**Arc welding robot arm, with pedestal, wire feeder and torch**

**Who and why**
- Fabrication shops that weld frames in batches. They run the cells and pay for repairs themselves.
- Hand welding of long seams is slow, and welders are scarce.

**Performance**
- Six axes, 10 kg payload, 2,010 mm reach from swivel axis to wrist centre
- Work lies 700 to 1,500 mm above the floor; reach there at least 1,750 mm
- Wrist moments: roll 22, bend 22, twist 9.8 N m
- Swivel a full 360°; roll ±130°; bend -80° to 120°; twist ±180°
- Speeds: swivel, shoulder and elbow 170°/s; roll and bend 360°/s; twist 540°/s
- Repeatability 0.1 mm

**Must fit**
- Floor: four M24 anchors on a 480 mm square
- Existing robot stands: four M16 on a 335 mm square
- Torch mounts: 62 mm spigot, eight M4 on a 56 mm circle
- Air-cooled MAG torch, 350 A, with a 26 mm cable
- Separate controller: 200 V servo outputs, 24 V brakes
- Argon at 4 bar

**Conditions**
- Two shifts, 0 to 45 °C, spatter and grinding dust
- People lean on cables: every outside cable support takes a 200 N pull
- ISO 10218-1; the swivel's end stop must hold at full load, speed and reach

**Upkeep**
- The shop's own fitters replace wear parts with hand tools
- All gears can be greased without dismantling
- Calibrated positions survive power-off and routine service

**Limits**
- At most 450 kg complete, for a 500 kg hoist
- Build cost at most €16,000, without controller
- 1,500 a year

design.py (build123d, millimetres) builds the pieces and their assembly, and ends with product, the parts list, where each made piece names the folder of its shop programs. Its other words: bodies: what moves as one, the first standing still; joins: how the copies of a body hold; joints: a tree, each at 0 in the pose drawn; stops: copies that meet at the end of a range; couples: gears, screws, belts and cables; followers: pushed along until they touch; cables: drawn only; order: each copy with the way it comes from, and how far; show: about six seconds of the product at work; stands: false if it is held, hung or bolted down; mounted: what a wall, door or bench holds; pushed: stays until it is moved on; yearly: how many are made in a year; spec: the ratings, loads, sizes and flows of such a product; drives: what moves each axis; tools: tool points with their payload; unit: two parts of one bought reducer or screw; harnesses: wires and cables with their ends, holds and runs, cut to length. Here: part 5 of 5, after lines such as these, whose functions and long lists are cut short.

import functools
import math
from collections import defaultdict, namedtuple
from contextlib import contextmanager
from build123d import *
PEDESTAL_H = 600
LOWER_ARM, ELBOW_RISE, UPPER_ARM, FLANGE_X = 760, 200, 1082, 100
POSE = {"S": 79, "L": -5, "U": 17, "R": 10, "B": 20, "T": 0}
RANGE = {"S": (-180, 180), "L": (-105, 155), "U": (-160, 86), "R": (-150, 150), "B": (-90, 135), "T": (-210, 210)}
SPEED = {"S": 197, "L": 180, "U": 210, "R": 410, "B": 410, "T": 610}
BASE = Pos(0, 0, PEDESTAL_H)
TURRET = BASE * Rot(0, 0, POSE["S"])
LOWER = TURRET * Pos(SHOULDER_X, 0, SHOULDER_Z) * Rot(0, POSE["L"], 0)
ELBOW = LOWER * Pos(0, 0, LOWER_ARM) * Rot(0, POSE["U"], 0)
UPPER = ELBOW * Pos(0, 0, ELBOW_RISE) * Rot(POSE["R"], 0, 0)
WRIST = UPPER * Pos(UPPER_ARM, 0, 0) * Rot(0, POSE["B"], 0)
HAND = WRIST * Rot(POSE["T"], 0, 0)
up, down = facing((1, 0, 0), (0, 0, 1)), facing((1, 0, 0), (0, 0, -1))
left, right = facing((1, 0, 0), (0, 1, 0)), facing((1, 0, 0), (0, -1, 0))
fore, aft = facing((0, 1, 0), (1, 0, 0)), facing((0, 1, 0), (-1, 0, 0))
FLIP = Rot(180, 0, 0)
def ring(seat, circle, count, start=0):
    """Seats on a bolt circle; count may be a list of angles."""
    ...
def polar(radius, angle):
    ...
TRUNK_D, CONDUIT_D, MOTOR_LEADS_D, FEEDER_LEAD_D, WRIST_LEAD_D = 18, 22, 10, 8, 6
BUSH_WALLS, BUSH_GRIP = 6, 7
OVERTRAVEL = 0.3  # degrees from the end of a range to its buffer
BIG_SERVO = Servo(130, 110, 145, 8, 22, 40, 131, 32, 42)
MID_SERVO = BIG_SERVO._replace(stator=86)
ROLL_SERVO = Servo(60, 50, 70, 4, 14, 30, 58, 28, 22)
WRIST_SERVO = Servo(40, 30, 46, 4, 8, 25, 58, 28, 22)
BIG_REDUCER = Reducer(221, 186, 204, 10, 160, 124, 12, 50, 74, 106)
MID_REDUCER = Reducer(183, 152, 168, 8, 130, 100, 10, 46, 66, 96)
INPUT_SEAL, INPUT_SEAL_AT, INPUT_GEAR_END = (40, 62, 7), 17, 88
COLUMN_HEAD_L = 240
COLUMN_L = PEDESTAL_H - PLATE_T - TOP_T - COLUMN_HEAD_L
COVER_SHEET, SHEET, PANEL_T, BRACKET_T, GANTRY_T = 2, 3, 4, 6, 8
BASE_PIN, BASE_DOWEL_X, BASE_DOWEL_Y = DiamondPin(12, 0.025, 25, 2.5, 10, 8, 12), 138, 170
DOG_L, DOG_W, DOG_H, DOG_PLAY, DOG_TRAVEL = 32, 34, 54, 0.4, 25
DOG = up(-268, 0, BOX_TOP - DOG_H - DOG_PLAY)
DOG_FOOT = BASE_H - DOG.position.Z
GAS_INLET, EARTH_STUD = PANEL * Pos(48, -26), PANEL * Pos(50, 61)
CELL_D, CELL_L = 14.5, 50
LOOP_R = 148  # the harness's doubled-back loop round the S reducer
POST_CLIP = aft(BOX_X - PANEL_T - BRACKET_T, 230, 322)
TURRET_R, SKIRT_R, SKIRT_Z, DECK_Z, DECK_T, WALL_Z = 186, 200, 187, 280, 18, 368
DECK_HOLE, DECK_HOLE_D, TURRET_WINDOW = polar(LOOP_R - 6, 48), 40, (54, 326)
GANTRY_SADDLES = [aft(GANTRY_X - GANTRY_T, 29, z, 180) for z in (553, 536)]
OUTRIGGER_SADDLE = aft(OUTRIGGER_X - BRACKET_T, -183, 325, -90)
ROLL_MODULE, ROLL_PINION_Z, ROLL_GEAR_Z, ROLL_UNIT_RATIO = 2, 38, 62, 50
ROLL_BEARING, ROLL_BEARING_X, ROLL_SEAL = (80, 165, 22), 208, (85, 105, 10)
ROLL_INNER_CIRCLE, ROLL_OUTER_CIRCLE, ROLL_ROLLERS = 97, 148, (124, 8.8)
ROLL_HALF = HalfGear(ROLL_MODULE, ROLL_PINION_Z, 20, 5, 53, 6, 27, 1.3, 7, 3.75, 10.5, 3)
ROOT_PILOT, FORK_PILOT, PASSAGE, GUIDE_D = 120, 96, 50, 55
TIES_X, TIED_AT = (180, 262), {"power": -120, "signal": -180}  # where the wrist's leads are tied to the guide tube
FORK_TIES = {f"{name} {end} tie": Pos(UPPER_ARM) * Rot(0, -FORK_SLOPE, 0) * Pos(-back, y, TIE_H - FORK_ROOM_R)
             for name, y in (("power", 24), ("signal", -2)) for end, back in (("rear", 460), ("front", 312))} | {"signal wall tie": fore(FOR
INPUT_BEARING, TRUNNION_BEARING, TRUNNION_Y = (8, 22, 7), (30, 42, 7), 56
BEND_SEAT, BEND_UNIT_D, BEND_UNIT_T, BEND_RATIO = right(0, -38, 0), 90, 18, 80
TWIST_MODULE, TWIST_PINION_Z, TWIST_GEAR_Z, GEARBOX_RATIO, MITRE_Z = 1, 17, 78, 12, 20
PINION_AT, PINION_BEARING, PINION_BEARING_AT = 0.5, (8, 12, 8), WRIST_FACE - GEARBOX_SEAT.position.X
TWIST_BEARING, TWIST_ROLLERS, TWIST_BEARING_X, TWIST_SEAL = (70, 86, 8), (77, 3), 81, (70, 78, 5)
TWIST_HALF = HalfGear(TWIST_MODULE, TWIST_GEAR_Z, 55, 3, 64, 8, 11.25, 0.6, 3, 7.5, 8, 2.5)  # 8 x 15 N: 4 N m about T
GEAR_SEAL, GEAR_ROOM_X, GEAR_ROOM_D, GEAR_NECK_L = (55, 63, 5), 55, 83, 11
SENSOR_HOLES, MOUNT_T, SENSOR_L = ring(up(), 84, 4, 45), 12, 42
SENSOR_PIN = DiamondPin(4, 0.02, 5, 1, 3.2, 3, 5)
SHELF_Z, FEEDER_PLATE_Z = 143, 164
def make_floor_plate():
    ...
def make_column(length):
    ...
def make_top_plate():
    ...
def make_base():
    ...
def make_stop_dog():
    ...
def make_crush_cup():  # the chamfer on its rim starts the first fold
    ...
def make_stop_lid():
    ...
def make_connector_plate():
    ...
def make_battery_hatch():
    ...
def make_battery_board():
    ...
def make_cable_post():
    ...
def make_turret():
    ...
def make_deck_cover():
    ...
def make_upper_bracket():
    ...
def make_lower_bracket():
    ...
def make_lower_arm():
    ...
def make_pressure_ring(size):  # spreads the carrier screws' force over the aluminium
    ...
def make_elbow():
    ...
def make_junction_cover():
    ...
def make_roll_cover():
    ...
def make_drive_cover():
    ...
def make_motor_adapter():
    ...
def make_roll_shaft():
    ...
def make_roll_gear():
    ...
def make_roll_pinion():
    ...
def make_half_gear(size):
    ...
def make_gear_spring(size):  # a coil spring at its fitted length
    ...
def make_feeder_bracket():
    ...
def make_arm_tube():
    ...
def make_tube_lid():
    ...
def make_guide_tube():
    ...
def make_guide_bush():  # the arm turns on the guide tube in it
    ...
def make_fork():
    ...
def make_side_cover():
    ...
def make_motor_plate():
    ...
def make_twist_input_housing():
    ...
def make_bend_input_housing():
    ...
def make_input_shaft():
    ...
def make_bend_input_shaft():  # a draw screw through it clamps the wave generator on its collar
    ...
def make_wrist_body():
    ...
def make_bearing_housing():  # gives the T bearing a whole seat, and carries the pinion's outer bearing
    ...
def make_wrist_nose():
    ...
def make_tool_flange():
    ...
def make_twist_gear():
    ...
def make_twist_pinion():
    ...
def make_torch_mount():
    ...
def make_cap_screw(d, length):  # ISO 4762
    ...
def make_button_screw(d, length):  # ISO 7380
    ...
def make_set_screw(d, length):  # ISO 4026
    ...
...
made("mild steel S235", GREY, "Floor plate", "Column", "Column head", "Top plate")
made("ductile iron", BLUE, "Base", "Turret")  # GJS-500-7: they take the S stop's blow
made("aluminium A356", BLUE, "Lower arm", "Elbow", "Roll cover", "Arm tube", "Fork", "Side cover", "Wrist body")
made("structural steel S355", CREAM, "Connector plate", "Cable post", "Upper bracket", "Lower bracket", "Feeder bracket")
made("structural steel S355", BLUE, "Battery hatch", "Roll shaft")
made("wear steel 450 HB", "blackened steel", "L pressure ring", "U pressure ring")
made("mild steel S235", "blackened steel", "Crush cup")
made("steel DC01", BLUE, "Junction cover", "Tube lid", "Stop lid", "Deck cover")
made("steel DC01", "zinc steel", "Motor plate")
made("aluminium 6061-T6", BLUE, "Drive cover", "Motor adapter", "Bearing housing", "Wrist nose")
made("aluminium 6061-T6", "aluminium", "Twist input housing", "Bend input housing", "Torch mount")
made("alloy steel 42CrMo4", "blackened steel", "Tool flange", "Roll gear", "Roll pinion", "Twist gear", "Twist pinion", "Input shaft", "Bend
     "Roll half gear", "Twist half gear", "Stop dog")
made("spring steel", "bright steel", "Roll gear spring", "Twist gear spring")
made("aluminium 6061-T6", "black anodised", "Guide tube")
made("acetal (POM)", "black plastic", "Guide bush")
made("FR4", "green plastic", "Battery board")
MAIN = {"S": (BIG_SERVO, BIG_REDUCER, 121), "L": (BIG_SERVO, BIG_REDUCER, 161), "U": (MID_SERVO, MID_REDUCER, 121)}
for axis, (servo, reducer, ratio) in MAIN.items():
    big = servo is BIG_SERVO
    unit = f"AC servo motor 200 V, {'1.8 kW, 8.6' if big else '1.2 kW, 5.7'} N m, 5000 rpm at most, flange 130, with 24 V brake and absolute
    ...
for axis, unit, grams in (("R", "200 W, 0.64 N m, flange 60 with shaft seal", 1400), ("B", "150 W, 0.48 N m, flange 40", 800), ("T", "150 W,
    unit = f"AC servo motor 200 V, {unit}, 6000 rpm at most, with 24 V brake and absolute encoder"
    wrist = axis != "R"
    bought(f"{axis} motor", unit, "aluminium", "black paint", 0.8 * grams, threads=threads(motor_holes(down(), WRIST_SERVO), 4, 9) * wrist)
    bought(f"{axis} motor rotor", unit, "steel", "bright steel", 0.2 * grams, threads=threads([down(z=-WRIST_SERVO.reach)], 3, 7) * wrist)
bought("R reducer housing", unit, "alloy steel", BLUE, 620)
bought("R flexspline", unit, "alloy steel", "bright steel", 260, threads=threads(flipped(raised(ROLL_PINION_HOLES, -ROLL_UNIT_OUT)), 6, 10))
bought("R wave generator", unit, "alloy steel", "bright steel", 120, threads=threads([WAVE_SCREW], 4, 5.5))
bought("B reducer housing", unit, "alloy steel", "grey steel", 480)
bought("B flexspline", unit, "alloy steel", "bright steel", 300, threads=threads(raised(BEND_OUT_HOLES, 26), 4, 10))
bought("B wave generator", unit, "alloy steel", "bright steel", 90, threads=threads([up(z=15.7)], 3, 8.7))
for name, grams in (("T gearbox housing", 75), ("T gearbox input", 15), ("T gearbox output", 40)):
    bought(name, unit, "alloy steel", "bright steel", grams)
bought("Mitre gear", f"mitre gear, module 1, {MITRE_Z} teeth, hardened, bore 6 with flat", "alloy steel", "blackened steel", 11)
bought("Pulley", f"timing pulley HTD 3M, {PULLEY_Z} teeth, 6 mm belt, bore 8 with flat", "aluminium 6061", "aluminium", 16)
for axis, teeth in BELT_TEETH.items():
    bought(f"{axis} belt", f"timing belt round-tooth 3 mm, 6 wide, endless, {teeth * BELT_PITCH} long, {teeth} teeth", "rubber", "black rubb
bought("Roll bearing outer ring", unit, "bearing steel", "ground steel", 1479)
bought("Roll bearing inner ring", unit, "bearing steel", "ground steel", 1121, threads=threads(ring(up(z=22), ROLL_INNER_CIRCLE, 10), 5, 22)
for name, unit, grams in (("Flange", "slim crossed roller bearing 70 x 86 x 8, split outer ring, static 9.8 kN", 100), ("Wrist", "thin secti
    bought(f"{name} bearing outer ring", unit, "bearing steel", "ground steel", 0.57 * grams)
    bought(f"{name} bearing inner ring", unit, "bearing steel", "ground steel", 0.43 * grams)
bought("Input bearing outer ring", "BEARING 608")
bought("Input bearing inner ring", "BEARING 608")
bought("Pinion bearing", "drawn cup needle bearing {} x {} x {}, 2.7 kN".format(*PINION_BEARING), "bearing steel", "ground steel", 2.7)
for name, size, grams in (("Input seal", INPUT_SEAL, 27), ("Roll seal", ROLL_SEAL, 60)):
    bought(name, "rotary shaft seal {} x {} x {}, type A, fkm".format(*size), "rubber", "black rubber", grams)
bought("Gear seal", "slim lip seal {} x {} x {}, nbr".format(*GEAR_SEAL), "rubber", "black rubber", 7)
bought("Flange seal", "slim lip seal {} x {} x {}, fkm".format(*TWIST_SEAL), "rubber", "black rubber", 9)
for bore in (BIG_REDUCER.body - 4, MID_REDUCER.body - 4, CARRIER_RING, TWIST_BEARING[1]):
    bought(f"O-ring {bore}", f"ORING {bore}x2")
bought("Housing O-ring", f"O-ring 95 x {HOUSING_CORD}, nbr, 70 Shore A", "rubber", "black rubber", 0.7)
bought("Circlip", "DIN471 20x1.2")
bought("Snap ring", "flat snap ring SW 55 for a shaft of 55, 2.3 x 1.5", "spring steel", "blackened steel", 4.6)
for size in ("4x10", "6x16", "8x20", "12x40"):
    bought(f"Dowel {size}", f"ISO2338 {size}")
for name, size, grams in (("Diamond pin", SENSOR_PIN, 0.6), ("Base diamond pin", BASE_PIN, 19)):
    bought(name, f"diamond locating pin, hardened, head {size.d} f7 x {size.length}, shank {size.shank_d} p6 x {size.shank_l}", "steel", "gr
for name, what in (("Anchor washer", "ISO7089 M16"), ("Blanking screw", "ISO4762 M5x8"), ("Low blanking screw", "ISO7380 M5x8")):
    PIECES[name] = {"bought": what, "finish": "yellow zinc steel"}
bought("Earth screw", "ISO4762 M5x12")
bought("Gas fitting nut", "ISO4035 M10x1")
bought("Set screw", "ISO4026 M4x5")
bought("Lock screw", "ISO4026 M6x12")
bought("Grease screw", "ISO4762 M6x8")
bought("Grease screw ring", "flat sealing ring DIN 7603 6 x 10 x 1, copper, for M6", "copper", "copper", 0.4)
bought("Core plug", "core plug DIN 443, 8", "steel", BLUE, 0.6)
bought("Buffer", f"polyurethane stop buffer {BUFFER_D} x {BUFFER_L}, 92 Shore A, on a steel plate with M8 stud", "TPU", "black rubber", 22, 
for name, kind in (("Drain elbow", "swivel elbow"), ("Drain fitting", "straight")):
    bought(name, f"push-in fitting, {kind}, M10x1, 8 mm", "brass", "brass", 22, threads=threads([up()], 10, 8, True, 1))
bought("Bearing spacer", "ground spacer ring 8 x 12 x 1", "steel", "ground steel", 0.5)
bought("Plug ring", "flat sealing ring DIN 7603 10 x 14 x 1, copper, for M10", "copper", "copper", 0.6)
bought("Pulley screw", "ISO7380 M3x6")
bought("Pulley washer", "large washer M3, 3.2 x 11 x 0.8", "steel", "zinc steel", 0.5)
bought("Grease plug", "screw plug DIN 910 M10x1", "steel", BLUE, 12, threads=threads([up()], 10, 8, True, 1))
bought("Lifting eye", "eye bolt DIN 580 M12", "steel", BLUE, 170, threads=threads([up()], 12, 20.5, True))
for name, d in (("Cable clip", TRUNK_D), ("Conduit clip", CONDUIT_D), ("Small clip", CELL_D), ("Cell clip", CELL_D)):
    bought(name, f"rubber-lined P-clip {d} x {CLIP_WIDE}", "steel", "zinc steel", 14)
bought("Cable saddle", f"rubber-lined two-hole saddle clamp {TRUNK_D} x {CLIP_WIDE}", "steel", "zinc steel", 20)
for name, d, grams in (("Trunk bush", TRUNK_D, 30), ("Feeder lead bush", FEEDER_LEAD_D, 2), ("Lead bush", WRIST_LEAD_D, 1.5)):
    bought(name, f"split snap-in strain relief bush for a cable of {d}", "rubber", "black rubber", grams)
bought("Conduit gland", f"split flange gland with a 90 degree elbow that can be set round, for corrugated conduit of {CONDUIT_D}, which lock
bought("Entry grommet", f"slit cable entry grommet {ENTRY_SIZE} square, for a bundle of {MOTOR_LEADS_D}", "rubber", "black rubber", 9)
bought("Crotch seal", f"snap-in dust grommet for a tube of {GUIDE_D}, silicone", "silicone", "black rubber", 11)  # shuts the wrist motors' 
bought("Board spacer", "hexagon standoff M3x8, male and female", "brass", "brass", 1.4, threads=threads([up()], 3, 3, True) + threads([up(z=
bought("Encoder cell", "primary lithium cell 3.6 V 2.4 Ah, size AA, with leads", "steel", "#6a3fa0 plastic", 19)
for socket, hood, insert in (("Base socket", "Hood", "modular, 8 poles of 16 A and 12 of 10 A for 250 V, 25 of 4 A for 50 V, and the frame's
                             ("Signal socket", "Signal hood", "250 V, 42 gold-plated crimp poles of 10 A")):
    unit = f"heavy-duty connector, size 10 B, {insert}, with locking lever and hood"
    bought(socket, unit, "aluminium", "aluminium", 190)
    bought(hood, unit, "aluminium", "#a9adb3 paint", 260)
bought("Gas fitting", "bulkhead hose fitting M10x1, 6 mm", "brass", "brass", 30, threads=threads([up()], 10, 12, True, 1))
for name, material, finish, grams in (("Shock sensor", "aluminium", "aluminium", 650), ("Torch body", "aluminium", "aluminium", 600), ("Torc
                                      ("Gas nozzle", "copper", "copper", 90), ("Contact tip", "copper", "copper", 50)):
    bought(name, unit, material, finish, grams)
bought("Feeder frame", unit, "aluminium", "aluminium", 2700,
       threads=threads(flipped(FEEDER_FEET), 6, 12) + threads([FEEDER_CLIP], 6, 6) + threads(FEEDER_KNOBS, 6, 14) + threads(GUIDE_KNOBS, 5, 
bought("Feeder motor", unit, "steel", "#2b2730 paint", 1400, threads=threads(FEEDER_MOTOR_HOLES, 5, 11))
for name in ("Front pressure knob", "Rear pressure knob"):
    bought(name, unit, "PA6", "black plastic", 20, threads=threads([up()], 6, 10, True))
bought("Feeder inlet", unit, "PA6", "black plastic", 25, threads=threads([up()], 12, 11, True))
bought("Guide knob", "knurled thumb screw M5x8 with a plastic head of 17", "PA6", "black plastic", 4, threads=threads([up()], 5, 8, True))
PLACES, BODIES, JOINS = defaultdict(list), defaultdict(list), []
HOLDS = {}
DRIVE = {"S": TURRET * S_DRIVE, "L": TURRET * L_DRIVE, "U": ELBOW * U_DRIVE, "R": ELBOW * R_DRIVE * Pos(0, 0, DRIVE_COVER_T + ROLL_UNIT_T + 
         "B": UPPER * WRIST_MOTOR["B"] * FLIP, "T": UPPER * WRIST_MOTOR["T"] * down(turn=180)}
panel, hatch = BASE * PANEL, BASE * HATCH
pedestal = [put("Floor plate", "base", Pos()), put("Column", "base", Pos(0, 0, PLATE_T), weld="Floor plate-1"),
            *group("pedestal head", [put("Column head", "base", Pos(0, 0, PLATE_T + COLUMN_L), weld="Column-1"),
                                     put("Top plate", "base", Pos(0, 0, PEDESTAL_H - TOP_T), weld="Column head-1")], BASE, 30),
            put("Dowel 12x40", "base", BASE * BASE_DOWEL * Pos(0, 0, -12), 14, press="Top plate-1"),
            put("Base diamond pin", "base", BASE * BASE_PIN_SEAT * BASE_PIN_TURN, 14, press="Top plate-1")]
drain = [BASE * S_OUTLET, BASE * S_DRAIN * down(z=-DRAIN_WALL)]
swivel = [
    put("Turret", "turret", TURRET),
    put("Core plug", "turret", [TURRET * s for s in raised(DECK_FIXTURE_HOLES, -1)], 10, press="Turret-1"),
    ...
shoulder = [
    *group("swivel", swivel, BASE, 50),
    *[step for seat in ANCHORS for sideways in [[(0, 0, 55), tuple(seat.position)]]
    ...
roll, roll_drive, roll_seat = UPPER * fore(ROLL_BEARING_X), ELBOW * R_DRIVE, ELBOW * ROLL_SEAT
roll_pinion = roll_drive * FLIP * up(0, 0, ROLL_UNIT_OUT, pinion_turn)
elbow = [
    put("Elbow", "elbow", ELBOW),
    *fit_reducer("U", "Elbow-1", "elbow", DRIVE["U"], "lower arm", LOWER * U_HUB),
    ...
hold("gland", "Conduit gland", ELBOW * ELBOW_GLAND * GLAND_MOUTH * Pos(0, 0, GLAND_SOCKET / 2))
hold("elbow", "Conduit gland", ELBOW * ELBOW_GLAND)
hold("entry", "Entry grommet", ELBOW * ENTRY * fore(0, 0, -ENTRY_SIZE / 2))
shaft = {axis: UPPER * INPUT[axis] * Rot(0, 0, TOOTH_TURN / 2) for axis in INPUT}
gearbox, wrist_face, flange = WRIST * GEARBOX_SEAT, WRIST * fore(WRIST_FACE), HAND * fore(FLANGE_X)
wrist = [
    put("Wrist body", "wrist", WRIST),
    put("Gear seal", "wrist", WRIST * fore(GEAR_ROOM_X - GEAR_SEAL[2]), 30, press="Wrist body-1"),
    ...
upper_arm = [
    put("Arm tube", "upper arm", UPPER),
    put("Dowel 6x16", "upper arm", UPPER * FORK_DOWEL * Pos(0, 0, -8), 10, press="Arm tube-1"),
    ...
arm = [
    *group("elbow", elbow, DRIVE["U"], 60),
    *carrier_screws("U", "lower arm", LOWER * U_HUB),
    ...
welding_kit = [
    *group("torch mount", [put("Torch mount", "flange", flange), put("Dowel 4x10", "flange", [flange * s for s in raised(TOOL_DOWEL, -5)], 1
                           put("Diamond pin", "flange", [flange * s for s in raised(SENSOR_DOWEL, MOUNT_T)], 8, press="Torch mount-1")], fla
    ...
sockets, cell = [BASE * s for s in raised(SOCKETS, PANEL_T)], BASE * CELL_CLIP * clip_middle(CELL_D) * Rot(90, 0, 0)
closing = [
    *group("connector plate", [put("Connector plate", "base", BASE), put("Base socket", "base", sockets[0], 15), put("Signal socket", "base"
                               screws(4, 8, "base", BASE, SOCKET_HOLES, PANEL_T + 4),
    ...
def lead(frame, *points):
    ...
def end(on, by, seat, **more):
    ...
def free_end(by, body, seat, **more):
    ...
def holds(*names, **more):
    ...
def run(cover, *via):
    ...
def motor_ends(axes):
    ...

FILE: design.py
def motor_wiring(axis, power, earth, brakes, signal, battery, to_power=None, to_signal=None):
    """An axis's power wires, signal wires and data pair; each place is an end and the number of its pins that are taken before."""
    to_power, to_signal = to_power or (f"{axis} power", 0), to_signal or (f"{axis} encoder", 0)
    size, amps, brake = ("AWG14", 12.5, 0.8) if axis in "SL" else ("AWG16", 8.5, 0.8) if axis == "U" else ("AWG22", 1.6, 0.3)
    thin = "AWG22" if axis == "R" else "AWG24"  # the M12 plug's contacts take nothing thinner
    pin = lambda place, k: f"{place[0]}.{place[1] + k}"
    feeds = [("U", power, 1, size, "red", amps), ("V", power, 2, size, "white", amps), ("W", power, 3, size, "blue", amps), ("PE", earth, 1, size, "green-yellow", 0),
             ("BK+", brakes, 1, thin, "brown", brake), ("BK-", brakes, 2, thin, "black", brake)]
    heavy = [[f"{axis}_{net}", pin(source, k), pin(to_power, to), f"{gauge} {colour} PTFE 600 V", load] for to, (net, source, k, gauge, colour, load) in enumerate(feeds, 1)]
    # The encoders beyond the lower arm have long leads, so their supply is thicker; in the wrist's coil it stays supple
    five_volts = "AWG26" if axis in "SL" else "AWG24" if signal[0] in WRIST_PLUGS else "AWG22"
    light = [[net, pin(source, k), pin(to_signal, to), f"{gauge} {colour} PTFE", load] for to, (net, source, k, gauge, colour, load) in enumerate(
        [(f"{axis}_5V", signal, 1, five_volts, "red", 0.15), (f"{axis}_0V", signal, 2, five_volts, "black", 0.15),
         ("VBAT", battery, 1, "AWG26", "orange", 0.001), ("GND", battery, 2, "AWG26", "grey", 0.001)], 1)]
    data = signal[1] + (5 if battery[0] == signal[0] else 3)
    cores = [[f"{axis}_{net}", str(data + k), str(to_signal[1] + 5 + k), colour, 0.02] for k, (net, colour) in enumerate((("PS+", "blue"), ("PS-", "white"), ("FG", "green")))]
    return heavy, light, {"kind": "2x0.14 screened twisted robot cable with drain wire", "d": 2.8, "from": signal[0], "to": to_signal[0], "cores": cores}


def supply(name, start, length, x, y, kind, d, cover=None):
    """A line that hangs from the connector plate to the floor and goes on outside."""
    via = ["robot", length, [x, y, 380], [x - 50, y, 90], "floor"]
    return {"name": name, "ends": {"robot": start, "floor": free_end("open", "base", fore(x - 240, y, d / 2 + 2))},
            "runs": [run(cover, *via) if cover else via], "cables": [{"kind": kind, "d": d, "from": "robot", "to": "floor"}]}


POWER_MODULES = {f"power {amps} A": (amps, y) for amps, y in ((16, -21), (10, 0), (4, 21))}
FRAME_EARTH = down(0, 30, -12)  # the screw terminal at the end of the power socket's frame
# Each motor's place in the power socket: that of its three phases, and that of its earth
POWER_PINS = {"S": (("power 16 A", 0), ("power 16 A", 3)), "L": (("power 16 A", 4), ("power 16 A", 7)), "U": (("power 10 A", 0), ("power earth", 0)),
              "R": (("power 10 A", 3), ("power 4 A", 14)), "B": (("power 10 A", 6), ("power 4 A", 15)), "T": (("power 10 A", 9), ("power 4 A", 16))}
WRIST_PLUGS = {"wrist power": ("Micro-Fit 2x6", ELBOW * aft(176, -52, 52)), "wrist signal": ("Nano-Fit 2x7", ELBOW * aft(172, -52, 36))}
arm_wiring = [motor_wiring(axis, *POWER_PINS[axis], ("power 4 A", 2 * k), ("signal", 5 * k), ("battery", 2 * k),
                           *[(plug, pins * (k - 4)) for plug, pins in zip(WRIST_PLUGS, (6, 7)) if axis in "BT"]) for k, axis in enumerate("SLURBT")]
wrist_wiring = [motor_wiring(axis, ("wrist power", 6 * k), ("wrist power", 6 * k + 3), ("wrist power", 6 * k + 4), ("wrist signal", 7 * k), ("wrist signal", 7 * k + 2))
                for k, axis in enumerate("BT")]
HOLDS.update(box={"at": at(BASE, -180, 0, 60), "along": way(BASE, 1, 0.5, -0.2)}, junction={"at": at(ELBOW, 126, -36, 62), "along": way(ELBOW, 1, 0, -1.2), "body": "elbow"},
             split={"at": at(TURRET, 98, 92, 318), "along": way(TURRET, 0.15, -1, 1), "body": "turret"},
             leads={"at": at(ELBOW, 94, 50, 27), "along": way(ELBOW, -1, 0.6, 0.3), "body": "elbow"})

# The wrist's power and signal leads cross R apart. Each is tied to the guide tube, which stands still, through the bore of the roll gear and shaft,
# and winds on and off in a loose coil round it in the arm tube
COIL_R, COIL_TURNS, COIL_FROM, COIL_TO, TIED_R = 38, 3, TIES_X[1], 515, GUIDE_D / 2 + 3.4


def on_guide_tube(x, angle, radius=TIED_R):
    y, z = polar(radius, angle)
    return at(ELBOW, x, y, ELBOW_RISE + z)


def wrist_harness(name, socket, rise, slack, leaves, branches):
    """rise is the length from the neck to the guide tube, slack that of the coil, and leaves the angle about R at which the coil ends."""
    (plug, seat), tied = WRIST_PLUGS[f"wrist {name}"], TIED_AT[name]
    sweep, steps = 360 * COIL_TURNS + leaves + POSE["R"] - tied, 8 * COIL_TURNS
    coil = [on_guide_tube(COIL_FROM + 20 + (COIL_TO - COIL_FROM - 20) * k / steps, tied + sweep * k / steps, COIL_R) for k in range(1, steps)]
    ties = {f"{name} tie {k}": {"tie": "Guide tube-1", "at": on_guide_tube(x, tied), "along": way(roll)} for k, x in enumerate(TIES_X, 1)}
    ties |= {tie: {"tie": "Fork-1", "at": at(UPPER * place), "along": way(UPPER * place, 1, 0, 0)} for tie, place in FORK_TIES.items() if tie.startswith(name)}
    return {"name": f"Wrist {name}", "after": "Guide tube-1",
            "ends": {f"wrist {name}": free_end(plug, "elbow", seat * FLIP, mates=f"Arm.wrist {name}", fitted_in_place=True, after="@feeder"),
                     **{key: {**value, "fitted_in_place": True} for key, value in motor_ends("BT").items() if key.endswith(socket)}},
            "holds": {**holds(f"{name} neck", f"{name} tube", after="@guide tube"), **ties},
            "runs": [run("braid", f"wrist {name}", 170, *lead(ELBOW, (208, -36, 62), (186, -24, 80), (150, -28, 90)), f"{name} neck"),
                     run("braid", f"{name} neck", rise, f"{name} tie 1", TIES_X[1] - TIES_X[0], f"{name} tie 2", slack, *coil, f"{name} tube"),
                     *[run("braid", f"{name} tube", *via, f"{axis} {socket}") for axis, via in branches.items()]]}


swivel_loop = [(*polar(LOOP_R, a), z) for a, z in ((-10, 35), (-42, 36), (-66, 61), (-76, 123), (-66, 185), (-42, 210), (-8, 211), (28, 211), (64, 211))]

HARNESSES = [
    {"name": "Arm", "after": HOLDS["floor3"]["by"],
     "ends": {**{name: end("Connector plate-1", "heavy-duty", sockets[0] * down(0, y, -12), drawn="Base socket-1", amps=amps, keyed="coding pins") for name, (amps, y) in POWER_MODULES.items()},
              "power earth": end("Base socket-1", "ferrule", sockets[0] * FRAME_EARTH),
              "signal": end("Connector plate-1", "heavy-duty", sockets[1] * down(z=-12), drawn="Signal socket-1", amps=10, keyed="coding pins"),
              "gas": end("Gas fitting-1", "fitting", BASE * GAS_INLET * down(z=PANEL_T - 12)), "battery": {"board": "Battery board-1", "ref": "J3"}, **motor_ends("SLUR"),
              **{name: free_end(plug, "elbow", seat, mates=f"{name.capitalize()}.{name}", after="@feeder") for name, (plug, seat) in WRIST_PLUGS.items()},
              "feeder": end("Feeder frame-1", "M17 6", ELBOW * fore(-22, -47, 200), fitted_in_place=True, after="@feeder"),
              "valve": end("Feeder frame-1", "fitting", ELBOW * fore(-22, -38, 178), after="@feeder")},
     "holds": {**holds("box", "floor1", "floor2", "floor3", "loop", "trunk", "split", "junction", "leads"),
               **holds("deck", "ledge", "arm1", "arm2", "gland", "elbow", "entry", "feeder neck", after="@feeder")},
     "runs": [*[run("braid", name, 175, "box") for name in POWER_MODULES], run("braid", "power earth", 185, "box"), run("braid", "signal", 165, "box"), ["gas", 180, "box"],
              run("braid", "battery", 180, *lead(BASE, (-255, 10, 112)), "box"),
              run("braid", "box", 125, "floor1", 157, *lead(BASE, (*polar(LOOP_R, 110), 35)), "floor2", 157, *lead(BASE, (*polar(LOOP_R, 50), 35)), "floor3",
                  800, *lead(BASE, *swivel_loop), "loop", 120, *lead(TURRET, (106, 98, 228)), "trunk"),
              run("sleeve", "trunk", 52, "split"),
              run("sleeve", "split", 265, *lead(TURRET, (70, 100, 360), (25, 105, 405), (-18, 88, 418)), "S power"),
              run("sleeve", "split", 205, *lead(TURRET, (80, 85, 370), (45, 100, 440)), "S encoder"),
              run("sleeve", "split", 240, *lead(TURRET, (90, 75, 370), (76, 88, 470)), "L power"),
              run("sleeve", "split", 165, *lead(TURRET, (108, 95, 350), (112, 124, 400)), "L encoder"),
              run("sleeve", "split", 100, "deck", 163, *lead(TURRET, (92, -38, 331), (60, -72, 327)), "ledge",
                  440, *lead(TURRET, (50, -245, 332), (115, -288, 412), (147, -238, 502)), "arm1"),
              run("conduit 16", "arm1", 550, *lead(LOWER, (0, -208, 200), (0, -200, 380), (0, -204, 540)), "arm2",
                  650, *lead(LOWER, (10, -240, 770), (56, -285, 884), (146, -262, 968), (200, -155, 946)), "gland"),
              run("braid", "gland", 51, "elbow", 72, "junction"), ["junction", 50, "wrist power"], ["junction", 54, "wrist signal"],
              run("sleeve", "junction", 135, *lead(ELBOW, (156, -8, 38), (156, 30, 34)), "entry", 29, "leads"),
              run("sleeve", "leads", 155, *lead(ELBOW, (62, 82, 62), (24, 92, 76)), "U power"),
              run("sleeve", "leads", 135, *lead(ELBOW, (78, 76, 66), (56, 98, 90)), "U encoder"),
              run("sleeve", "leads", 160, *lead(ELBOW, (74, 100, 44), (52, 122, 70)), "R power"),
              run("sleeve", "leads", 180, *lead(ELBOW, (72, 104, 40), (36, 126, 66)), "R encoder"),
              ["elbow", 66, "feeder neck"], run("sleeve", "feeder neck", 113, "feeder"), run("sleeve", "feeder neck", 146, "valve")],
     "wires": [wire for heavy, light, _ in arm_wiring for wire in heavy + light] + [
         ["FEED+", "power 4 A.13", "feeder.1", "AWG20 red PTFE", 2.5], ["FEED-", "power 4 A.14", "feeder.2", "AWG20 black PTFE", 2.5],
         ["VALVE+", "signal.31", "feeder.3", "AWG24 violet PTFE", 0.3], ["VALVE-", "signal.32", "feeder.4", "AWG24 grey PTFE", 0.3],
         ["SHOCK+", "signal.33", "feeder.5", "AWG26 yellow PTFE", 0.01], ["SHOCK-", "signal.34", "feeder.6", "AWG26 brown PTFE", 0.01]],
     "cables": [pair for *_, pair in arm_wiring] + [{"kind": "PU hose 6x4", "d": 6, "from": "gas", "to": "valve"}]},
    {**wrist_harness("power", "power", 75, 940, -90,
                     {"B": [85, *lead(UPPER, (600, 3, -42))],
                      "T": [120, *lead(UPPER, (604, 4, -46), (608, 18, -74)), "power rear tie", 149, "power front tie", 90, *lead(UPPER, (800, 8, -52))]}),
     "wires": [wire for heavy, *_ in wrist_wiring for wire in heavy]},
    {**wrist_harness("signal", "encoder", 100, 960, -150,
                     {"B": [112, *lead(UPPER, (607, -34, -28), (604, -24, -56)), "signal wall tie", 57],
                      "T": [140, *lead(UPPER, (606, -34, -30), (607, -16, -72)), "signal rear tie", 149, "signal front tie", 98, *lead(UPPER, (802, -18, -52))]}),
     "wires": [wire for _, light, _ in wrist_wiring for wire in light], "cables": [pair for *_, pair in wrist_wiring]},

    {"name": "S grease drain", "after": "Drain fitting-1",
     "ends": {"reducer": end("Drain elbow-1", "fitting", drain[0] * DRAIN_ELBOW_MOUTH), "wall": end("Drain fitting-1", "fitting", drain[1] * Pos(0, 0, DRAIN_FITTING_L))},
     "runs": [["reducer", 145, "wall"]], "cables": [{"kind": "PU hose 8x6", "d": 8, "from": "reducer", "to": "wall"}]},
    {"name": "Cell", "after": "Encoder cell-1",
     "ends": {"cell": end("Encoder cell-1", "lead", cell * left(0, CELL_D / 2, 20)), "board": {"board": "Battery board-1", "ref": "J1"}},
     "runs": [run("twisted", "cell", 80, "board")],
     "wires": [["CELL", "cell.1", "board.1", "AWG26 red", 0.001], ["GND", "cell.2", "board.2", "AWG26 black", 0.001]]},
    {"name": "Welding cable",
     "ends": {"source": free_end("open", "base", fore(-620, 249, TRUNK_D / 2 + 1)), "feeder": end("Feeder frame-1", "screw", ELBOW * aft(-98, -42, FEEDER_PLATE_Z + 11.2))},
     "holds": holds("weld1", "weld2a", "weld2b", "weld3", "weld4", "weld5", "weld6"),
     "runs": [run("sleeve", "source", 1145, [-420, 249, 50], [-330, 249, 300], "weld1"),
              run("spiral", "weld1", 1700, *lead(BASE, (-305, 275, 375), (-235, 335, 335), (-100, 430, 200), (70, 510, 105), (190, 515, 110), (195, 425, 220), (115, 290, 360),
                                                 (1, 110, 550)), *lead(TURRET, (-5, 30, 622), (-70, 29, 610)), "weld2a"),
              run("sleeve", "weld2a", 17, "weld2b", 345, *lead(TURRET, (-106, -6, 470), (-140, -66, 410), (-153, -125, 350)), "weld3",
                  777, *lead(TURRET, (-110, -300, 323), (0, -336, 335), (70, -290, 436), (90, -258, 573)), "weld4", 262, "weld5",
                  700, *lead(LOWER, (-70, -245, 575), (-180, -160, 660), (-225, -65, 790), (-222, -25, 915)), "weld6", 72, "feeder")],
     "wires": [["WELD+", "source.1", "feeder.1", "120 mm2 black flex", 190]]},
    *[supply(f"Controller {name} cable", end(socket, "heavy-duty", seat * HOOD_GLAND * Pos(0, 0, 30), drawn=hood, keyed="coding pins"), 860, -576, y, kind, 19)
      for name, socket, hood, seat, y, kind in (("power", "Base socket-1", "Hood-1", sockets[0], -34, "8x2.5 + 4x1.5 + 26x0.5 robot cable"),
                                                ("signal", "Signal socket-1", "Signal hood-1", sockets[1], -6, "34x0.25 screened robot cable"))],
    {"name": "Earth lead",
     "ends": {"robot": end("Earth screw-1", "ring M5", BASE * EARTH_STUD * left(z=PANEL_T), row=way(panel)), "floor": free_end("open", "base", fore(-700, 70, 4))},
     "runs": [["robot", 900, [-325, 52, 380], [-400, 60, 80], "floor"]], "wires": [["PE", "robot.1", "floor.1", "6 mm2 green-yellow flex"]]},
    supply("Gas hose", end("Gas fitting-1", "fitting", BASE * GAS_INLET * Pos(0, 0, PANEL_T + 26)), 945, -535, 40, "PVC hose 10x6", 10, "green braid")]


def led(body, frame, *spots):
    return [[body, at(frame, *point), way(frame, *heading)] for point, heading in spots]


CABLES = [
    {"d": 26, "finish": "black rubber", "through": led("elbow", ELBOW, ((72, 0, ELBOW_RISE), (1, 0, 0))) + led("upper arm", UPPER, ((UPPER_ARM - 150, 0, 0), (1, 0, 0)))
     + led("flange", HAND, ((FLANGE_X + MOUNT_T, 0, 0), (1, 0, 0)))},
    # The conduit that leads the welding wire from its spool, whose stand is left out
    {"d": 12, "finish": "black rubber", "through": led("elbow", ELBOW, ((-208, 0, ELBOW_RISE), (-1, 0, 0)), ((-245, 0, 95), (0.3, 0.1, -1)))
     + led("base", BASE, ((-241, 60, 665), (-0.6, 0.2, -0.8)), ((-456, 110, 336), (-0.3, 0.15, -1)), ((-502, 130, 155), (-0.2, 0.1, -1)),
           ((-550, 150, -380), (-0.1, 0, -1)), ((-780, 160, 7 - PEDESTAL_H), (-1, 0, 0)))}]

# ================================================================ joints and drives
AXES = {"S": ("base", "turret", TURRET), "L": ("turret", "lower arm", LOWER * left(0, -125, 0)), "U": ("lower arm", "elbow", ELBOW * left(0, -100, 0)),
        "R": ("elbow", "upper arm", roll), "B": ("upper arm", "wrist", WRIST * left()), "T": ("wrist", "flange", HAND * fore(TWIST_BEARING_X))}
# The T input shaft runs in the fork, on the B axis; its turn is counted from the wrist, whose mitre gear it drives
SHAFTS = {"S rotor": ("turret", DRIVE["S"]), "L rotor": ("turret", DRIVE["L"]), "U rotor": ("elbow", DRIVE["U"]), "R pinion": ("elbow", roll_pinion),
          "R rotor": ("elbow", DRIVE["R"] * FLIP), "B input": ("upper arm", shaft["B"] * FLIP), "B rotor": ("upper arm", DRIVE["B"]), "T pinion": ("wrist", gearbox),
          "T mitre": ("wrist", gearbox), "T input": ("wrist", shaft["T"]), "T rotor": ("upper arm", DRIVE["T"] * FLIP)}

# Motor torque x ratio x efficiency, or the gearing's own rating where that is less: rated and peak, N m. The controller holds L's peak to twice its reducer's rating
TORQUE = {"S": (830, 2100), "L": (1108, 2450), "U": (550, 1500), "R": (35, 90), "B": (27, 74), "T": (12, 20)}

if __name__ == "__main__":
    def copies(piece, shape):
        return [place * shape for place in PLACES[piece]]

    assembly = Compound(children=[
        *copies("Floor plate", make_floor_plate()),  # Floor plate
        *copies("Column", make_column(COLUMN_L)),  # Column
        *copies("Column head", make_column(COLUMN_HEAD_L)),  # Column head
        *copies("Top plate", make_top_plate()),  # Top plate
        *copies("Base", make_base()),  # Base
        *copies("Turret", make_turret()),  # Turret
        *copies("Lower arm", make_lower_arm()),  # Lower arm
        *copies("Elbow", make_elbow()),  # Elbow
        *copies("Roll cover", make_roll_cover()),  # Roll cover
        *copies("Arm tube", make_arm_tube()),  # Arm tube
        *copies("Fork", make_fork()),  # Fork
        *copies("Side cover", make_side_cover()),  # Side cover
        *copies("Wrist body", make_wrist_body()),  # Wrist body
        *copies("Connector plate", make_connector_plate()),  # Connector plate
        *copies("Cable post", make_cable_post()),  # Cable post
        *copies("Upper bracket", make_upper_bracket()),  # Upper bracket
        *copies("Lower bracket", make_lower_bracket()),  # Lower bracket
        *copies("Feeder bracket", make_feeder_bracket()),  # Feeder bracket
        *copies("Battery hatch", make_battery_hatch()),  # Battery hatch
        *copies("L pressure ring", make_pressure_ring(BIG_REDUCER)),  # L pressure ring
        *copies("U pressure ring", make_pressure_ring(MID_REDUCER)),  # U pressure ring
        *copies("Stop dog", make_stop_dog()),  # Stop dog
        *copies("Crush cup", make_crush_cup()),  # Crush cup
        *copies("Stop lid", make_stop_lid()),  # Stop lid
        *copies("Deck cover", make_deck_cover()),  # Deck cover
        *copies("Junction cover", make_junction_cover()),  # Junction cover
        *copies("Tube lid", make_tube_lid()),  # Tube lid
        *copies("Motor plate", make_motor_plate()),  # Motor plate
        *copies("Drive cover", make_drive_cover()),  # Drive cover
        *copies("Motor adapter", make_motor_adapter()),  # Motor adapter
        *copies("Bearing housing", make_bearing_housing()),  # Bearing housing
        *copies("Wrist nose", make_wrist_nose()),  # Wrist nose
        *copies("Twist input housing", make_twist_input_housing()),  # Twist input housing
        *copies("Bend input housing", make_bend_input_housing()),  # Bend input housing
        *copies("Torch mount", make_torch_mount()),  # Torch mount
        *copies("Roll shaft", make_roll_shaft()),  # Roll shaft
        *copies("Tool flange", make_tool_flange()),  # Tool flange
        *copies("Roll gear", make_roll_gear()),  # Roll gear
        *copies("Roll pinion", make_roll_pinion()),  # Roll pinion
        *copies("Roll half gear", make_half_gear(ROLL_HALF)),  # Roll half gear
        *copies("Roll gear spring", make_gear_spring(ROLL_HALF)),  # Roll gear spring
        *copies("Twist gear", make_twist_gear()),  # Twist gear
        *copies("Twist pinion", make_twist_pinion()),  # Twist pinion
        *copies("Twist half gear", make_half_gear(TWIST_HALF)),  # Twist half gear
        *copies("Twist gear spring", make_gear_spring(TWIST_HALF)),  # Twist gear spring
        *copies("Input shaft", make_input_shaft()),  # Input shaft
        *copies("Bend input shaft", make_bend_input_shaft()),  # Bend input shaft
        *copies("Guide bush", make_guide_bush()),  # Guide bush
        *copies("Guide tube", make_guide_tube()),  # Guide tube
        *copies("Battery board", make_battery_board()),  # Battery board
        *copies("S motor stator", make_servo_stator(BIG_SERVO)),  # S motor stator
        *copies("S motor rotor", make_servo_rotor(BIG_SERVO)),  # S motor rotor
        *copies("S motor brake", make_servo_brake(BIG_SERVO)),  # S motor brake
        *copies("S motor encoder", make_servo_encoder(BIG_SERVO)),  # S motor encoder
        *copies("S reducer case", make_reducer_case(BIG_REDUCER)),  # S reducer case
        *copies("S reducer carrier", make_reducer_carrier(BIG_REDUCER)),  # S reducer carrier
        *copies("S input gear", make_input_gear()),  # S input gear
        *copies("L motor stator", make_servo_stator(BIG_SERVO)),  # L motor stator
        *copies("L motor rotor", make_servo_rotor(BIG_SERVO)),  # L motor rotor
        *copies("L motor brake", make_servo_brake(BIG_SERVO)),  # L motor brake
        *copies("L motor encoder", make_servo_encoder(BIG_SERVO)),  # L motor encoder
        *copies("L reducer case", make_reducer_case(BIG_REDUCER)),  # L reducer case
        *copies("L reducer carrier", make_reducer_carrier(BIG_REDUCER)),  # L reducer carrier
        *copies("L input gear", make_input_gear()),  # L input gear
        *copies("U motor stator", make_servo_stator(MID_SERVO)),  # U motor stator
        *copies("U motor rotor", make_servo_rotor(MID_SERVO)),  # U motor rotor
        *copies("U motor brake", make_servo_brake(MID_SERVO)),  # U motor brake
        *copies("U motor encoder", make_servo_encoder(MID_SERVO)),  # U motor encoder
        *copies("U reducer case", make_reducer_case(MID_REDUCER)),  # U reducer case
        *copies("U reducer carrier", make_reducer_carrier(MID_REDUCER)),  # U reducer carrier
        *copies("U input gear", make_input_gear()),  # U input gear
        *copies("R motor", make_small_servo(ROLL_SERVO)),  # R motor
        *copies("R motor rotor", make_small_rotor(ROLL_SERVO)),  # R motor rotor
        *copies("B motor", make_small_servo(WRIST_SERVO)),  # B motor
        *copies("B motor rotor", make_small_rotor(WRIST_SERVO)),  # B motor rotor
        *copies("T motor", make_small_servo(WRIST_SERVO)),  # T motor
        *copies("T motor rotor", make_small_rotor(WRIST_SERVO)),  # T motor rotor
        *copies("R reducer housing", make_roll_reducer_housing()),  # R reducer housing
        *copies("R flexspline", make_roll_flexspline()),  # R flexspline
        *copies("R wave generator", make_roll_wave_generator()),  # R wave generator
        *copies("B reducer housing", make_bend_reducer_housing()),  # B reducer housing
        *copies("B flexspline", make_bend_flexspline()),  # B flexspline
        *copies("B wave generator", make_bend_wave_generator()),  # B wave generator
        *copies("T gearbox housing", make_gearbox_housing()),  # T gearbox housing
        *copies("T gearbox input", make_gearbox_input()),  # T gearbox input
        *copies("T gearbox output", make_gearbox_output()),  # T gearbox output
        *copies("Mitre gear", make_mitre_gear()),  # Mitre gear
        *copies("Pulley", make_pulley()),  # Pulley
        *copies("T belt", make_belt("T")),  # T belt
        *copies("B belt", make_belt("B")),  # B belt
        *copies("Roll bearing outer ring", make_crossed_outer_ring(ROLL_BEARING, ROLL_ROLLERS, ring(up(), ROLL_OUTER_CIRCLE, 10))),  # Roll bearing outer ring
        *copies("Roll bearing inner ring", make_crossed_inner_ring(ROLL_BEARING, ROLL_ROLLERS, ring(up(), ROLL_INNER_CIRCLE, 10))),  # Roll bearing inner ring
        *copies("Flange bearing outer ring", make_crossed_outer_ring(TWIST_BEARING, TWIST_ROLLERS)),  # Flange bearing outer ring
        *copies("Flange bearing inner ring", make_crossed_inner_ring(TWIST_BEARING, TWIST_ROLLERS)),  # Flange bearing inner ring
        *copies("Wrist bearing outer ring", make_outer_ring(TRUNNION_BEARING)),  # Wrist bearing outer ring
        *copies("Wrist bearing inner ring", make_inner_ring(TRUNNION_BEARING)),  # Wrist bearing inner ring
        *copies("Input bearing outer ring", make_outer_ring(INPUT_BEARING)),  # Input bearing outer ring
        *copies("Input bearing inner ring", make_inner_ring(INPUT_BEARING)),  # Input bearing inner ring
        *copies("Pinion bearing", make_washer(*PINION_BEARING)),  # Pinion bearing
        *copies("Input seal", make_shaft_seal(INPUT_SEAL)),  # Input seal
        *copies("Roll seal", make_shaft_seal(ROLL_SEAL)),  # Roll seal
        *copies("Flange seal", make_shaft_seal(TWIST_SEAL)),  # Flange seal
        *copies("Gear seal", make_shaft_seal(GEAR_SEAL)),  # Gear seal
        *copies("O-ring 182", make_o_ring(182)),  # O-ring 182
        *copies("O-ring 148", make_o_ring(148)),  # O-ring 148
        *copies("O-ring 48", make_o_ring(48)),  # O-ring 48
        *copies("O-ring 86", make_o_ring(86)),  # O-ring 86
        *copies("Housing O-ring", make_housing_o_ring()),  # Housing O-ring
        *copies("Circlip", make_circlip()),  # Circlip
        *copies("Snap ring", make_snap_ring()),  # Snap ring
        *copies("Dowel 8x20", make_dowel(8, 20)),  # Dowel 8x20
        *copies("Dowel 6x16", make_dowel(6, 16)),  # Dowel 6x16
        *copies("Dowel 4x10", make_dowel(4, 10)),  # Dowel 4x10
        *copies("Dowel 12x40", make_dowel(12, 40)),  # Dowel 12x40
        *copies("Diamond pin", make_diamond_pin(SENSOR_PIN)),  # Diamond pin
        *copies("Base diamond pin", make_diamond_pin(BASE_PIN)),  # Base diamond pin
        *copies("Anchor washer", make_washer(17, 30, 3)),  # Anchor washer
        *copies("Earth screw", make_cap_screw(5, 12)),  # Earth screw
        *copies("Blanking screw", make_cap_screw(5, 8)),  # Blanking screw
        *copies("Low blanking screw", make_button_screw(5, 8)),  # Low blanking screw
        *copies("Gas fitting nut", make_gas_fitting_nut()),  # Gas fitting nut
        *copies("Set screw", make_set_screw(4, 5)),  # Set screw
        *copies("Lock screw", make_set_screw(6, 12)),  # Lock screw
        *copies("Grease screw", make_cap_screw(6, 8)),  # Grease screw
        *copies("Grease screw ring", make_washer(6.2, 9.9, 1)),  # Grease screw ring
        *copies("Core plug", make_core_plug()),  # Core plug
        *copies("Buffer", make_buffer()),  # Buffer
        *copies("Drain elbow", make_drain_elbow()),  # Drain elbow
        *copies("Drain fitting", make_drain_fitting()),  # Drain fitting
        *copies("Bearing spacer", make_washer(8.05, 12, 1)),  # Bearing spacer
        *copies("Plug ring", make_washer(10.2, 13.9, 1)),  # Plug ring
        *copies("Pulley screw", make_button_screw(3, 6)),  # Pulley screw
        *copies("Pulley washer", make_washer(3.2, 11, 0.8)),  # Pulley washer
        *copies("Grease plug", make_grease_plug()),  # Grease plug
        *copies("Lifting eye", make_lifting_eye()),  # Lifting eye
        *copies("Cable clip", make_clip(TRUNK_D)),  # Cable clip
        *copies("Cable saddle", make_saddle()),  # Cable saddle
        *copies("Conduit clip", make_clip(CONDUIT_D)),  # Conduit clip
        *copies("Small clip", make_clip(CELL_D)),  # Small clip
        *copies("Cell clip", make_clip(CELL_D, 4)),  # Cell clip
        *copies("Lead bush", make_bush(WRIST_LEAD_D, WRIST_LEAD_D + BUSH_WALLS)),  # Lead bush
        *copies("Feeder lead bush", make_bush(FEEDER_LEAD_D, FEEDER_LEAD_D + BUSH_WALLS)),  # Feeder lead bush
        *copies("Trunk bush", make_bush(TRUNK_D, DECK_HOLE_D, DECK_T)),  # Trunk bush
        *copies("Conduit gland", make_conduit_gland()),  # Conduit gland
        *copies("Entry grommet", make_entry_grommet()),  # Entry grommet
        *copies("Crotch seal", make_crotch_seal()),  # Crotch seal
        *copies("Board spacer", make_board_spacer()),  # Board spacer
        *copies("Encoder cell", make_cell()),  # Encoder cell
        *copies("Base socket", make_base_socket()),  # Base socket
        *copies("Hood", make_hood()),  # Hood
        *copies("Signal socket", make_base_socket()),  # Signal socket
        *copies("Signal hood", make_hood()),  # Signal hood
        *copies("Gas fitting", make_gas_fitting()),  # Gas fitting
        *copies("Shock sensor", make_shock_sensor()),  # Shock sensor
        *copies("Torch body", make_torch_body()),  # Torch body
        *copies("Torch neck", make_torch_neck()),  # Torch neck
        *copies("Gas nozzle", make_gas_nozzle()),  # Gas nozzle
        *copies("Contact tip", make_contact_tip()),  # Contact tip
        *copies("Feeder frame", make_feeder_frame()),  # Feeder frame
        *copies("Feeder motor", make_feeder_motor()),  # Feeder motor
        *copies("Front pressure knob", make_feeder_knob()),  # Front pressure knob
        *copies("Rear pressure knob", make_feeder_knob()),  # Rear pressure knob
        *copies("Feeder inlet", make_feeder_inlet()),  # Feeder inlet
        *copies("Guide knob", make_guide_knob()),  # Guide knob
        *copies("Screw M3x6", make_cap_screw(3, 6)),  # Screw M3x6
        *copies("Screw M3x25", make_cap_screw(3, 25)),  # Screw M3x25
        *copies("Screw M3x40", make_cap_screw(3, 40)),  # Screw M3x40
        *copies("Screw M4x6", make_cap_screw(4, 6)),  # Screw M4x6
        *copies("Screw M4x8", make_cap_screw(4, 8)),  # Screw M4x8
        *copies("Screw M4x10", make_cap_screw(4, 10)),  # Screw M4x10
        *copies("Screw M4x12", make_cap_screw(4, 12)),  # Screw M4x12
        *copies("Screw M4x16", make_cap_screw(4, 16)),  # Screw M4x16
        *copies("Screw M4x20", make_cap_screw(4, 20)),  # Screw M4x20
        *copies("Screw M5x12", make_cap_screw(5, 12)),  # Screw M5x12
        *copies("Screw M5x16", make_cap_screw(5, 16)),  # Screw M5x16
        *copies("Screw M5x20", make_cap_screw(5, 20)),  # Screw M5x20
        *copies("Screw M5x25", make_cap_screw(5, 25)),  # Screw M5x25
        *copies("Screw M5x35", make_cap_screw(5, 35)),  # Screw M5x35
        *copies("Screw M5x40", make_cap_screw(5, 40)),  # Screw M5x40
        *copies("Screw M6x8", make_cap_screw(6, 8)),  # Screw M6x8
        *copies("Screw M6x10", make_cap_screw(6, 10)),  # Screw M6x10
        *copies("Screw M6x12", make_cap_screw(6, 12)),  # Screw M6x12
        *copies("Screw M6x16", make_cap_screw(6, 16)),  # Screw M6x16
        *copies("Screw M6x20", make_cap_screw(6, 20)),  # Screw M6x20
        *copies("Screw M6x55", make_cap_screw(6, 55)),  # Screw M6x55
        *copies("Screw M8x16", make_cap_screw(8, 16)),  # Screw M8x16
        *copies("Screw M8x20", make_cap_screw(8, 20)),  # Screw M8x20
        *copies("Screw M8x25", make_cap_screw(8, 25)),  # Screw M8x25
        *copies("Screw M8x35", make_cap_screw(8, 35)),  # Screw M8x35
        *copies("Screw M10x40", make_cap_screw(10, 40)),  # Screw M10x40
        *copies("Screw M10x45", make_cap_screw(10, 45)),  # Screw M10x45
        *copies("Screw M12x40", make_cap_screw(12, 40)),  # Screw M12x40
        *copies("Screw M12x45", make_cap_screw(12, 45)),  # Screw M12x45
        *copies("Screw M16x50", make_cap_screw(16, 50)),  # Screw M16x50
        *copies("Cover screw M4x8", make_cap_screw(4, 8)),  # Cover screw M4x8
        *copies("Cover screw M4x10", make_cap_screw(4, 10)),  # Cover screw M4x10
        *copies("Cover screw M4x12", make_cap_screw(4, 12)),  # Cover screw M4x12
        *copies("Cover screw M4x40", make_cap_screw(4, 40)),  # Cover screw M4x40
        *copies("Cover screw M5x25", make_cap_screw(5, 25)),  # Cover screw M5x25
        *copies("Cover screw M5x40", make_cap_screw(5, 40)),  # Cover screw M5x40
        *copies("Cover screw M8x10", make_cap_screw(8, 10)),  # Cover screw M8x10
    ])

product = {
    "name": "Six-axis arc welding robot, reach 2010 mm",
    "yearly": 1500,

    "pieces": PIECES,
    "bodies": dict(BODIES),
    "joins": JOINS,
    # The controller limits the ranges; the crush cups of S and the buffers of L and U stand just beyond them
    "joints": [{"name": axis, "type": "hinge", "on": on, "moves": moves, "at": at(place), "axis": way(place), "range": [end - POSE[axis] for end in RANGE[axis]]}
               for axis, (on, moves, place) in AXES.items()]
    + [{"name": body, "type": "hinge", "on": on, "moves": body, "at": at(place), "axis": way(place)} for body, (on, place) in SHAFTS.items()]
    + [{"name": "dog", "type": "slide", "on": "base", "moves": "dog", "at": at(BASE * DOG, z=DOG_FOOT / 2), "axis": [0, 1, 0], "range": [-DOG_TRAVEL, DOG_TRAVEL]}],
    "followers": [{"joint": "dog", "between": ["Stop dog-1", "Turret-1"], "pushed": True}],
    "stops": [{"joint": "dog", "at": side * DOG_TRAVEL, "between": [f"Crush cup-{k}", "Base-1"]} for k, side in ((1, 1), (2, -1))]
    + [{"joint": axis, "at": end + side * OVERTRAVEL - POSE[axis], "between": [f"Buffer-{k}", "Lower arm-1"]}
       for axis, buffers in (("L", (1, 2)), ("U", (3, 4))) for end, side, k in zip(RANGE[axis], (-1, 1), buffers)],
    "couples": [
        *[{"follows": f"{axis} rotor", "drive": axis, "ratio": sense * MAIN[axis][2], "between": [f"{axis} input gear-1", f"{axis} reducer carrier-1"], "unit": True}
          for axis, sense in (("S", -1), ("L", 1), ("U", -1))],
        {"follows": "R pinion", "drive": "R", "ratio": -ROLL_GEAR_Z / ROLL_PINION_Z, "between": ["Roll pinion-1", "Roll gear-1"]},
        {"follows": "R rotor", "drive": "R pinion", "ratio": -ROLL_UNIT_RATIO, "between": ["R wave generator-1", "R flexspline-1"], "unit": True},
        {"follows": "B input", "drive": "B", "ratio": BEND_RATIO + 1, "between": ["B wave generator-1", "B reducer housing-1"], "unit": True},
        {"follows": "B rotor", "drive": "B input", "between": ["Pulley-4", "Pulley-3"], "belt": "B belt-1"},
        {"follows": "T pinion", "drive": "T", "ratio": -TWIST_GEAR_Z / TWIST_PINION_Z, "between": ["Twist pinion-1", "Twist gear-1"]},
        {"follows": "T mitre", "drive": "T pinion", "ratio": GEARBOX_RATIO, "between": ["T gearbox input-1", "T gearbox output-1"], "unit": True},
        {"follows": "T input", "drive": "T mitre", "ratio": -1, "between": ["Mitre gear-2", "Mitre gear-1"]},
        {"follows": "T rotor", "drive": "T input", "between": ["Pulley-2", "Pulley-1"], "belt": "T belt-1"}],
    "drives": [{"joint": axis, "by": [f"{axis} motor{' stator' * (axis in MAIN)}-1", f"{axis} motor rotor-1"], "rated": rated, "peak": peak, "speed": SPEED[axis], "brake": True,
                **({"with": "B"} if axis == "T" else {})} for axis, (rated, peak) in TORQUE.items()],
    "tools": [{"on": "Tool flange-1", "at": at(flange), "payload_kg": 10}],
    "harnesses": HARNESSES,
    "cables": CABLES,
    "order": pedestal + shoulder + arm + welding_kit + closing,
    "show": [{"move": {"L": -15, "U": -25, "B": 35}, "seconds": 1},
             {"move": {"S": -70, "L": 25, "U": -15, "R": -50, "B": 30, "T": 110}, "seconds": 1.5},
             {"move": {"S": -25, "L": 30, "U": -22, "R": 35, "B": 25, "T": -110}, "seconds": 2.5, "steady": True},
             {"move": dict.fromkeys(AXES, 0), "seconds": 1.5}],
    "stands": False,
    "mounted": ["Floor plate-1"],  # by four M24 floor anchors
    "spec": {"grams": 280000 + 111000 + 14000,
             "mates": [["Tool flange-1", "PCD 56"]],
             # The wrist's allowed moments, and a hand's pull on each cable bracket
             "loads": [{"joint": axis, "newton_metres": moment} for axis, moment in (("R", 22), ("B", 22), ("T", 9.8))]
             + [{"on": name, "newtons": 200, "way": way(seat), "at": at(seat)}
                for name, seat in (("Cable post-1", BASE * POST_CLIP), ("Upper bracket-1", TURRET * GANTRY_SADDLES[0]), ("Lower bracket-1", TURRET * OUTRIGGER_SADDLE))],
             # The gas goes on by hose to the feeder's valve, and by the torch cable to the nozzle; only the bulkhead is named
             "flows": [{"of": "argon", "bar": 4, "in": at(BASE * GAS_INLET, z=PANEL_T + 24), "out": at(BASE * GAS_INLET, z=PANEL_T - 10), "bore": 3.5}]},
}
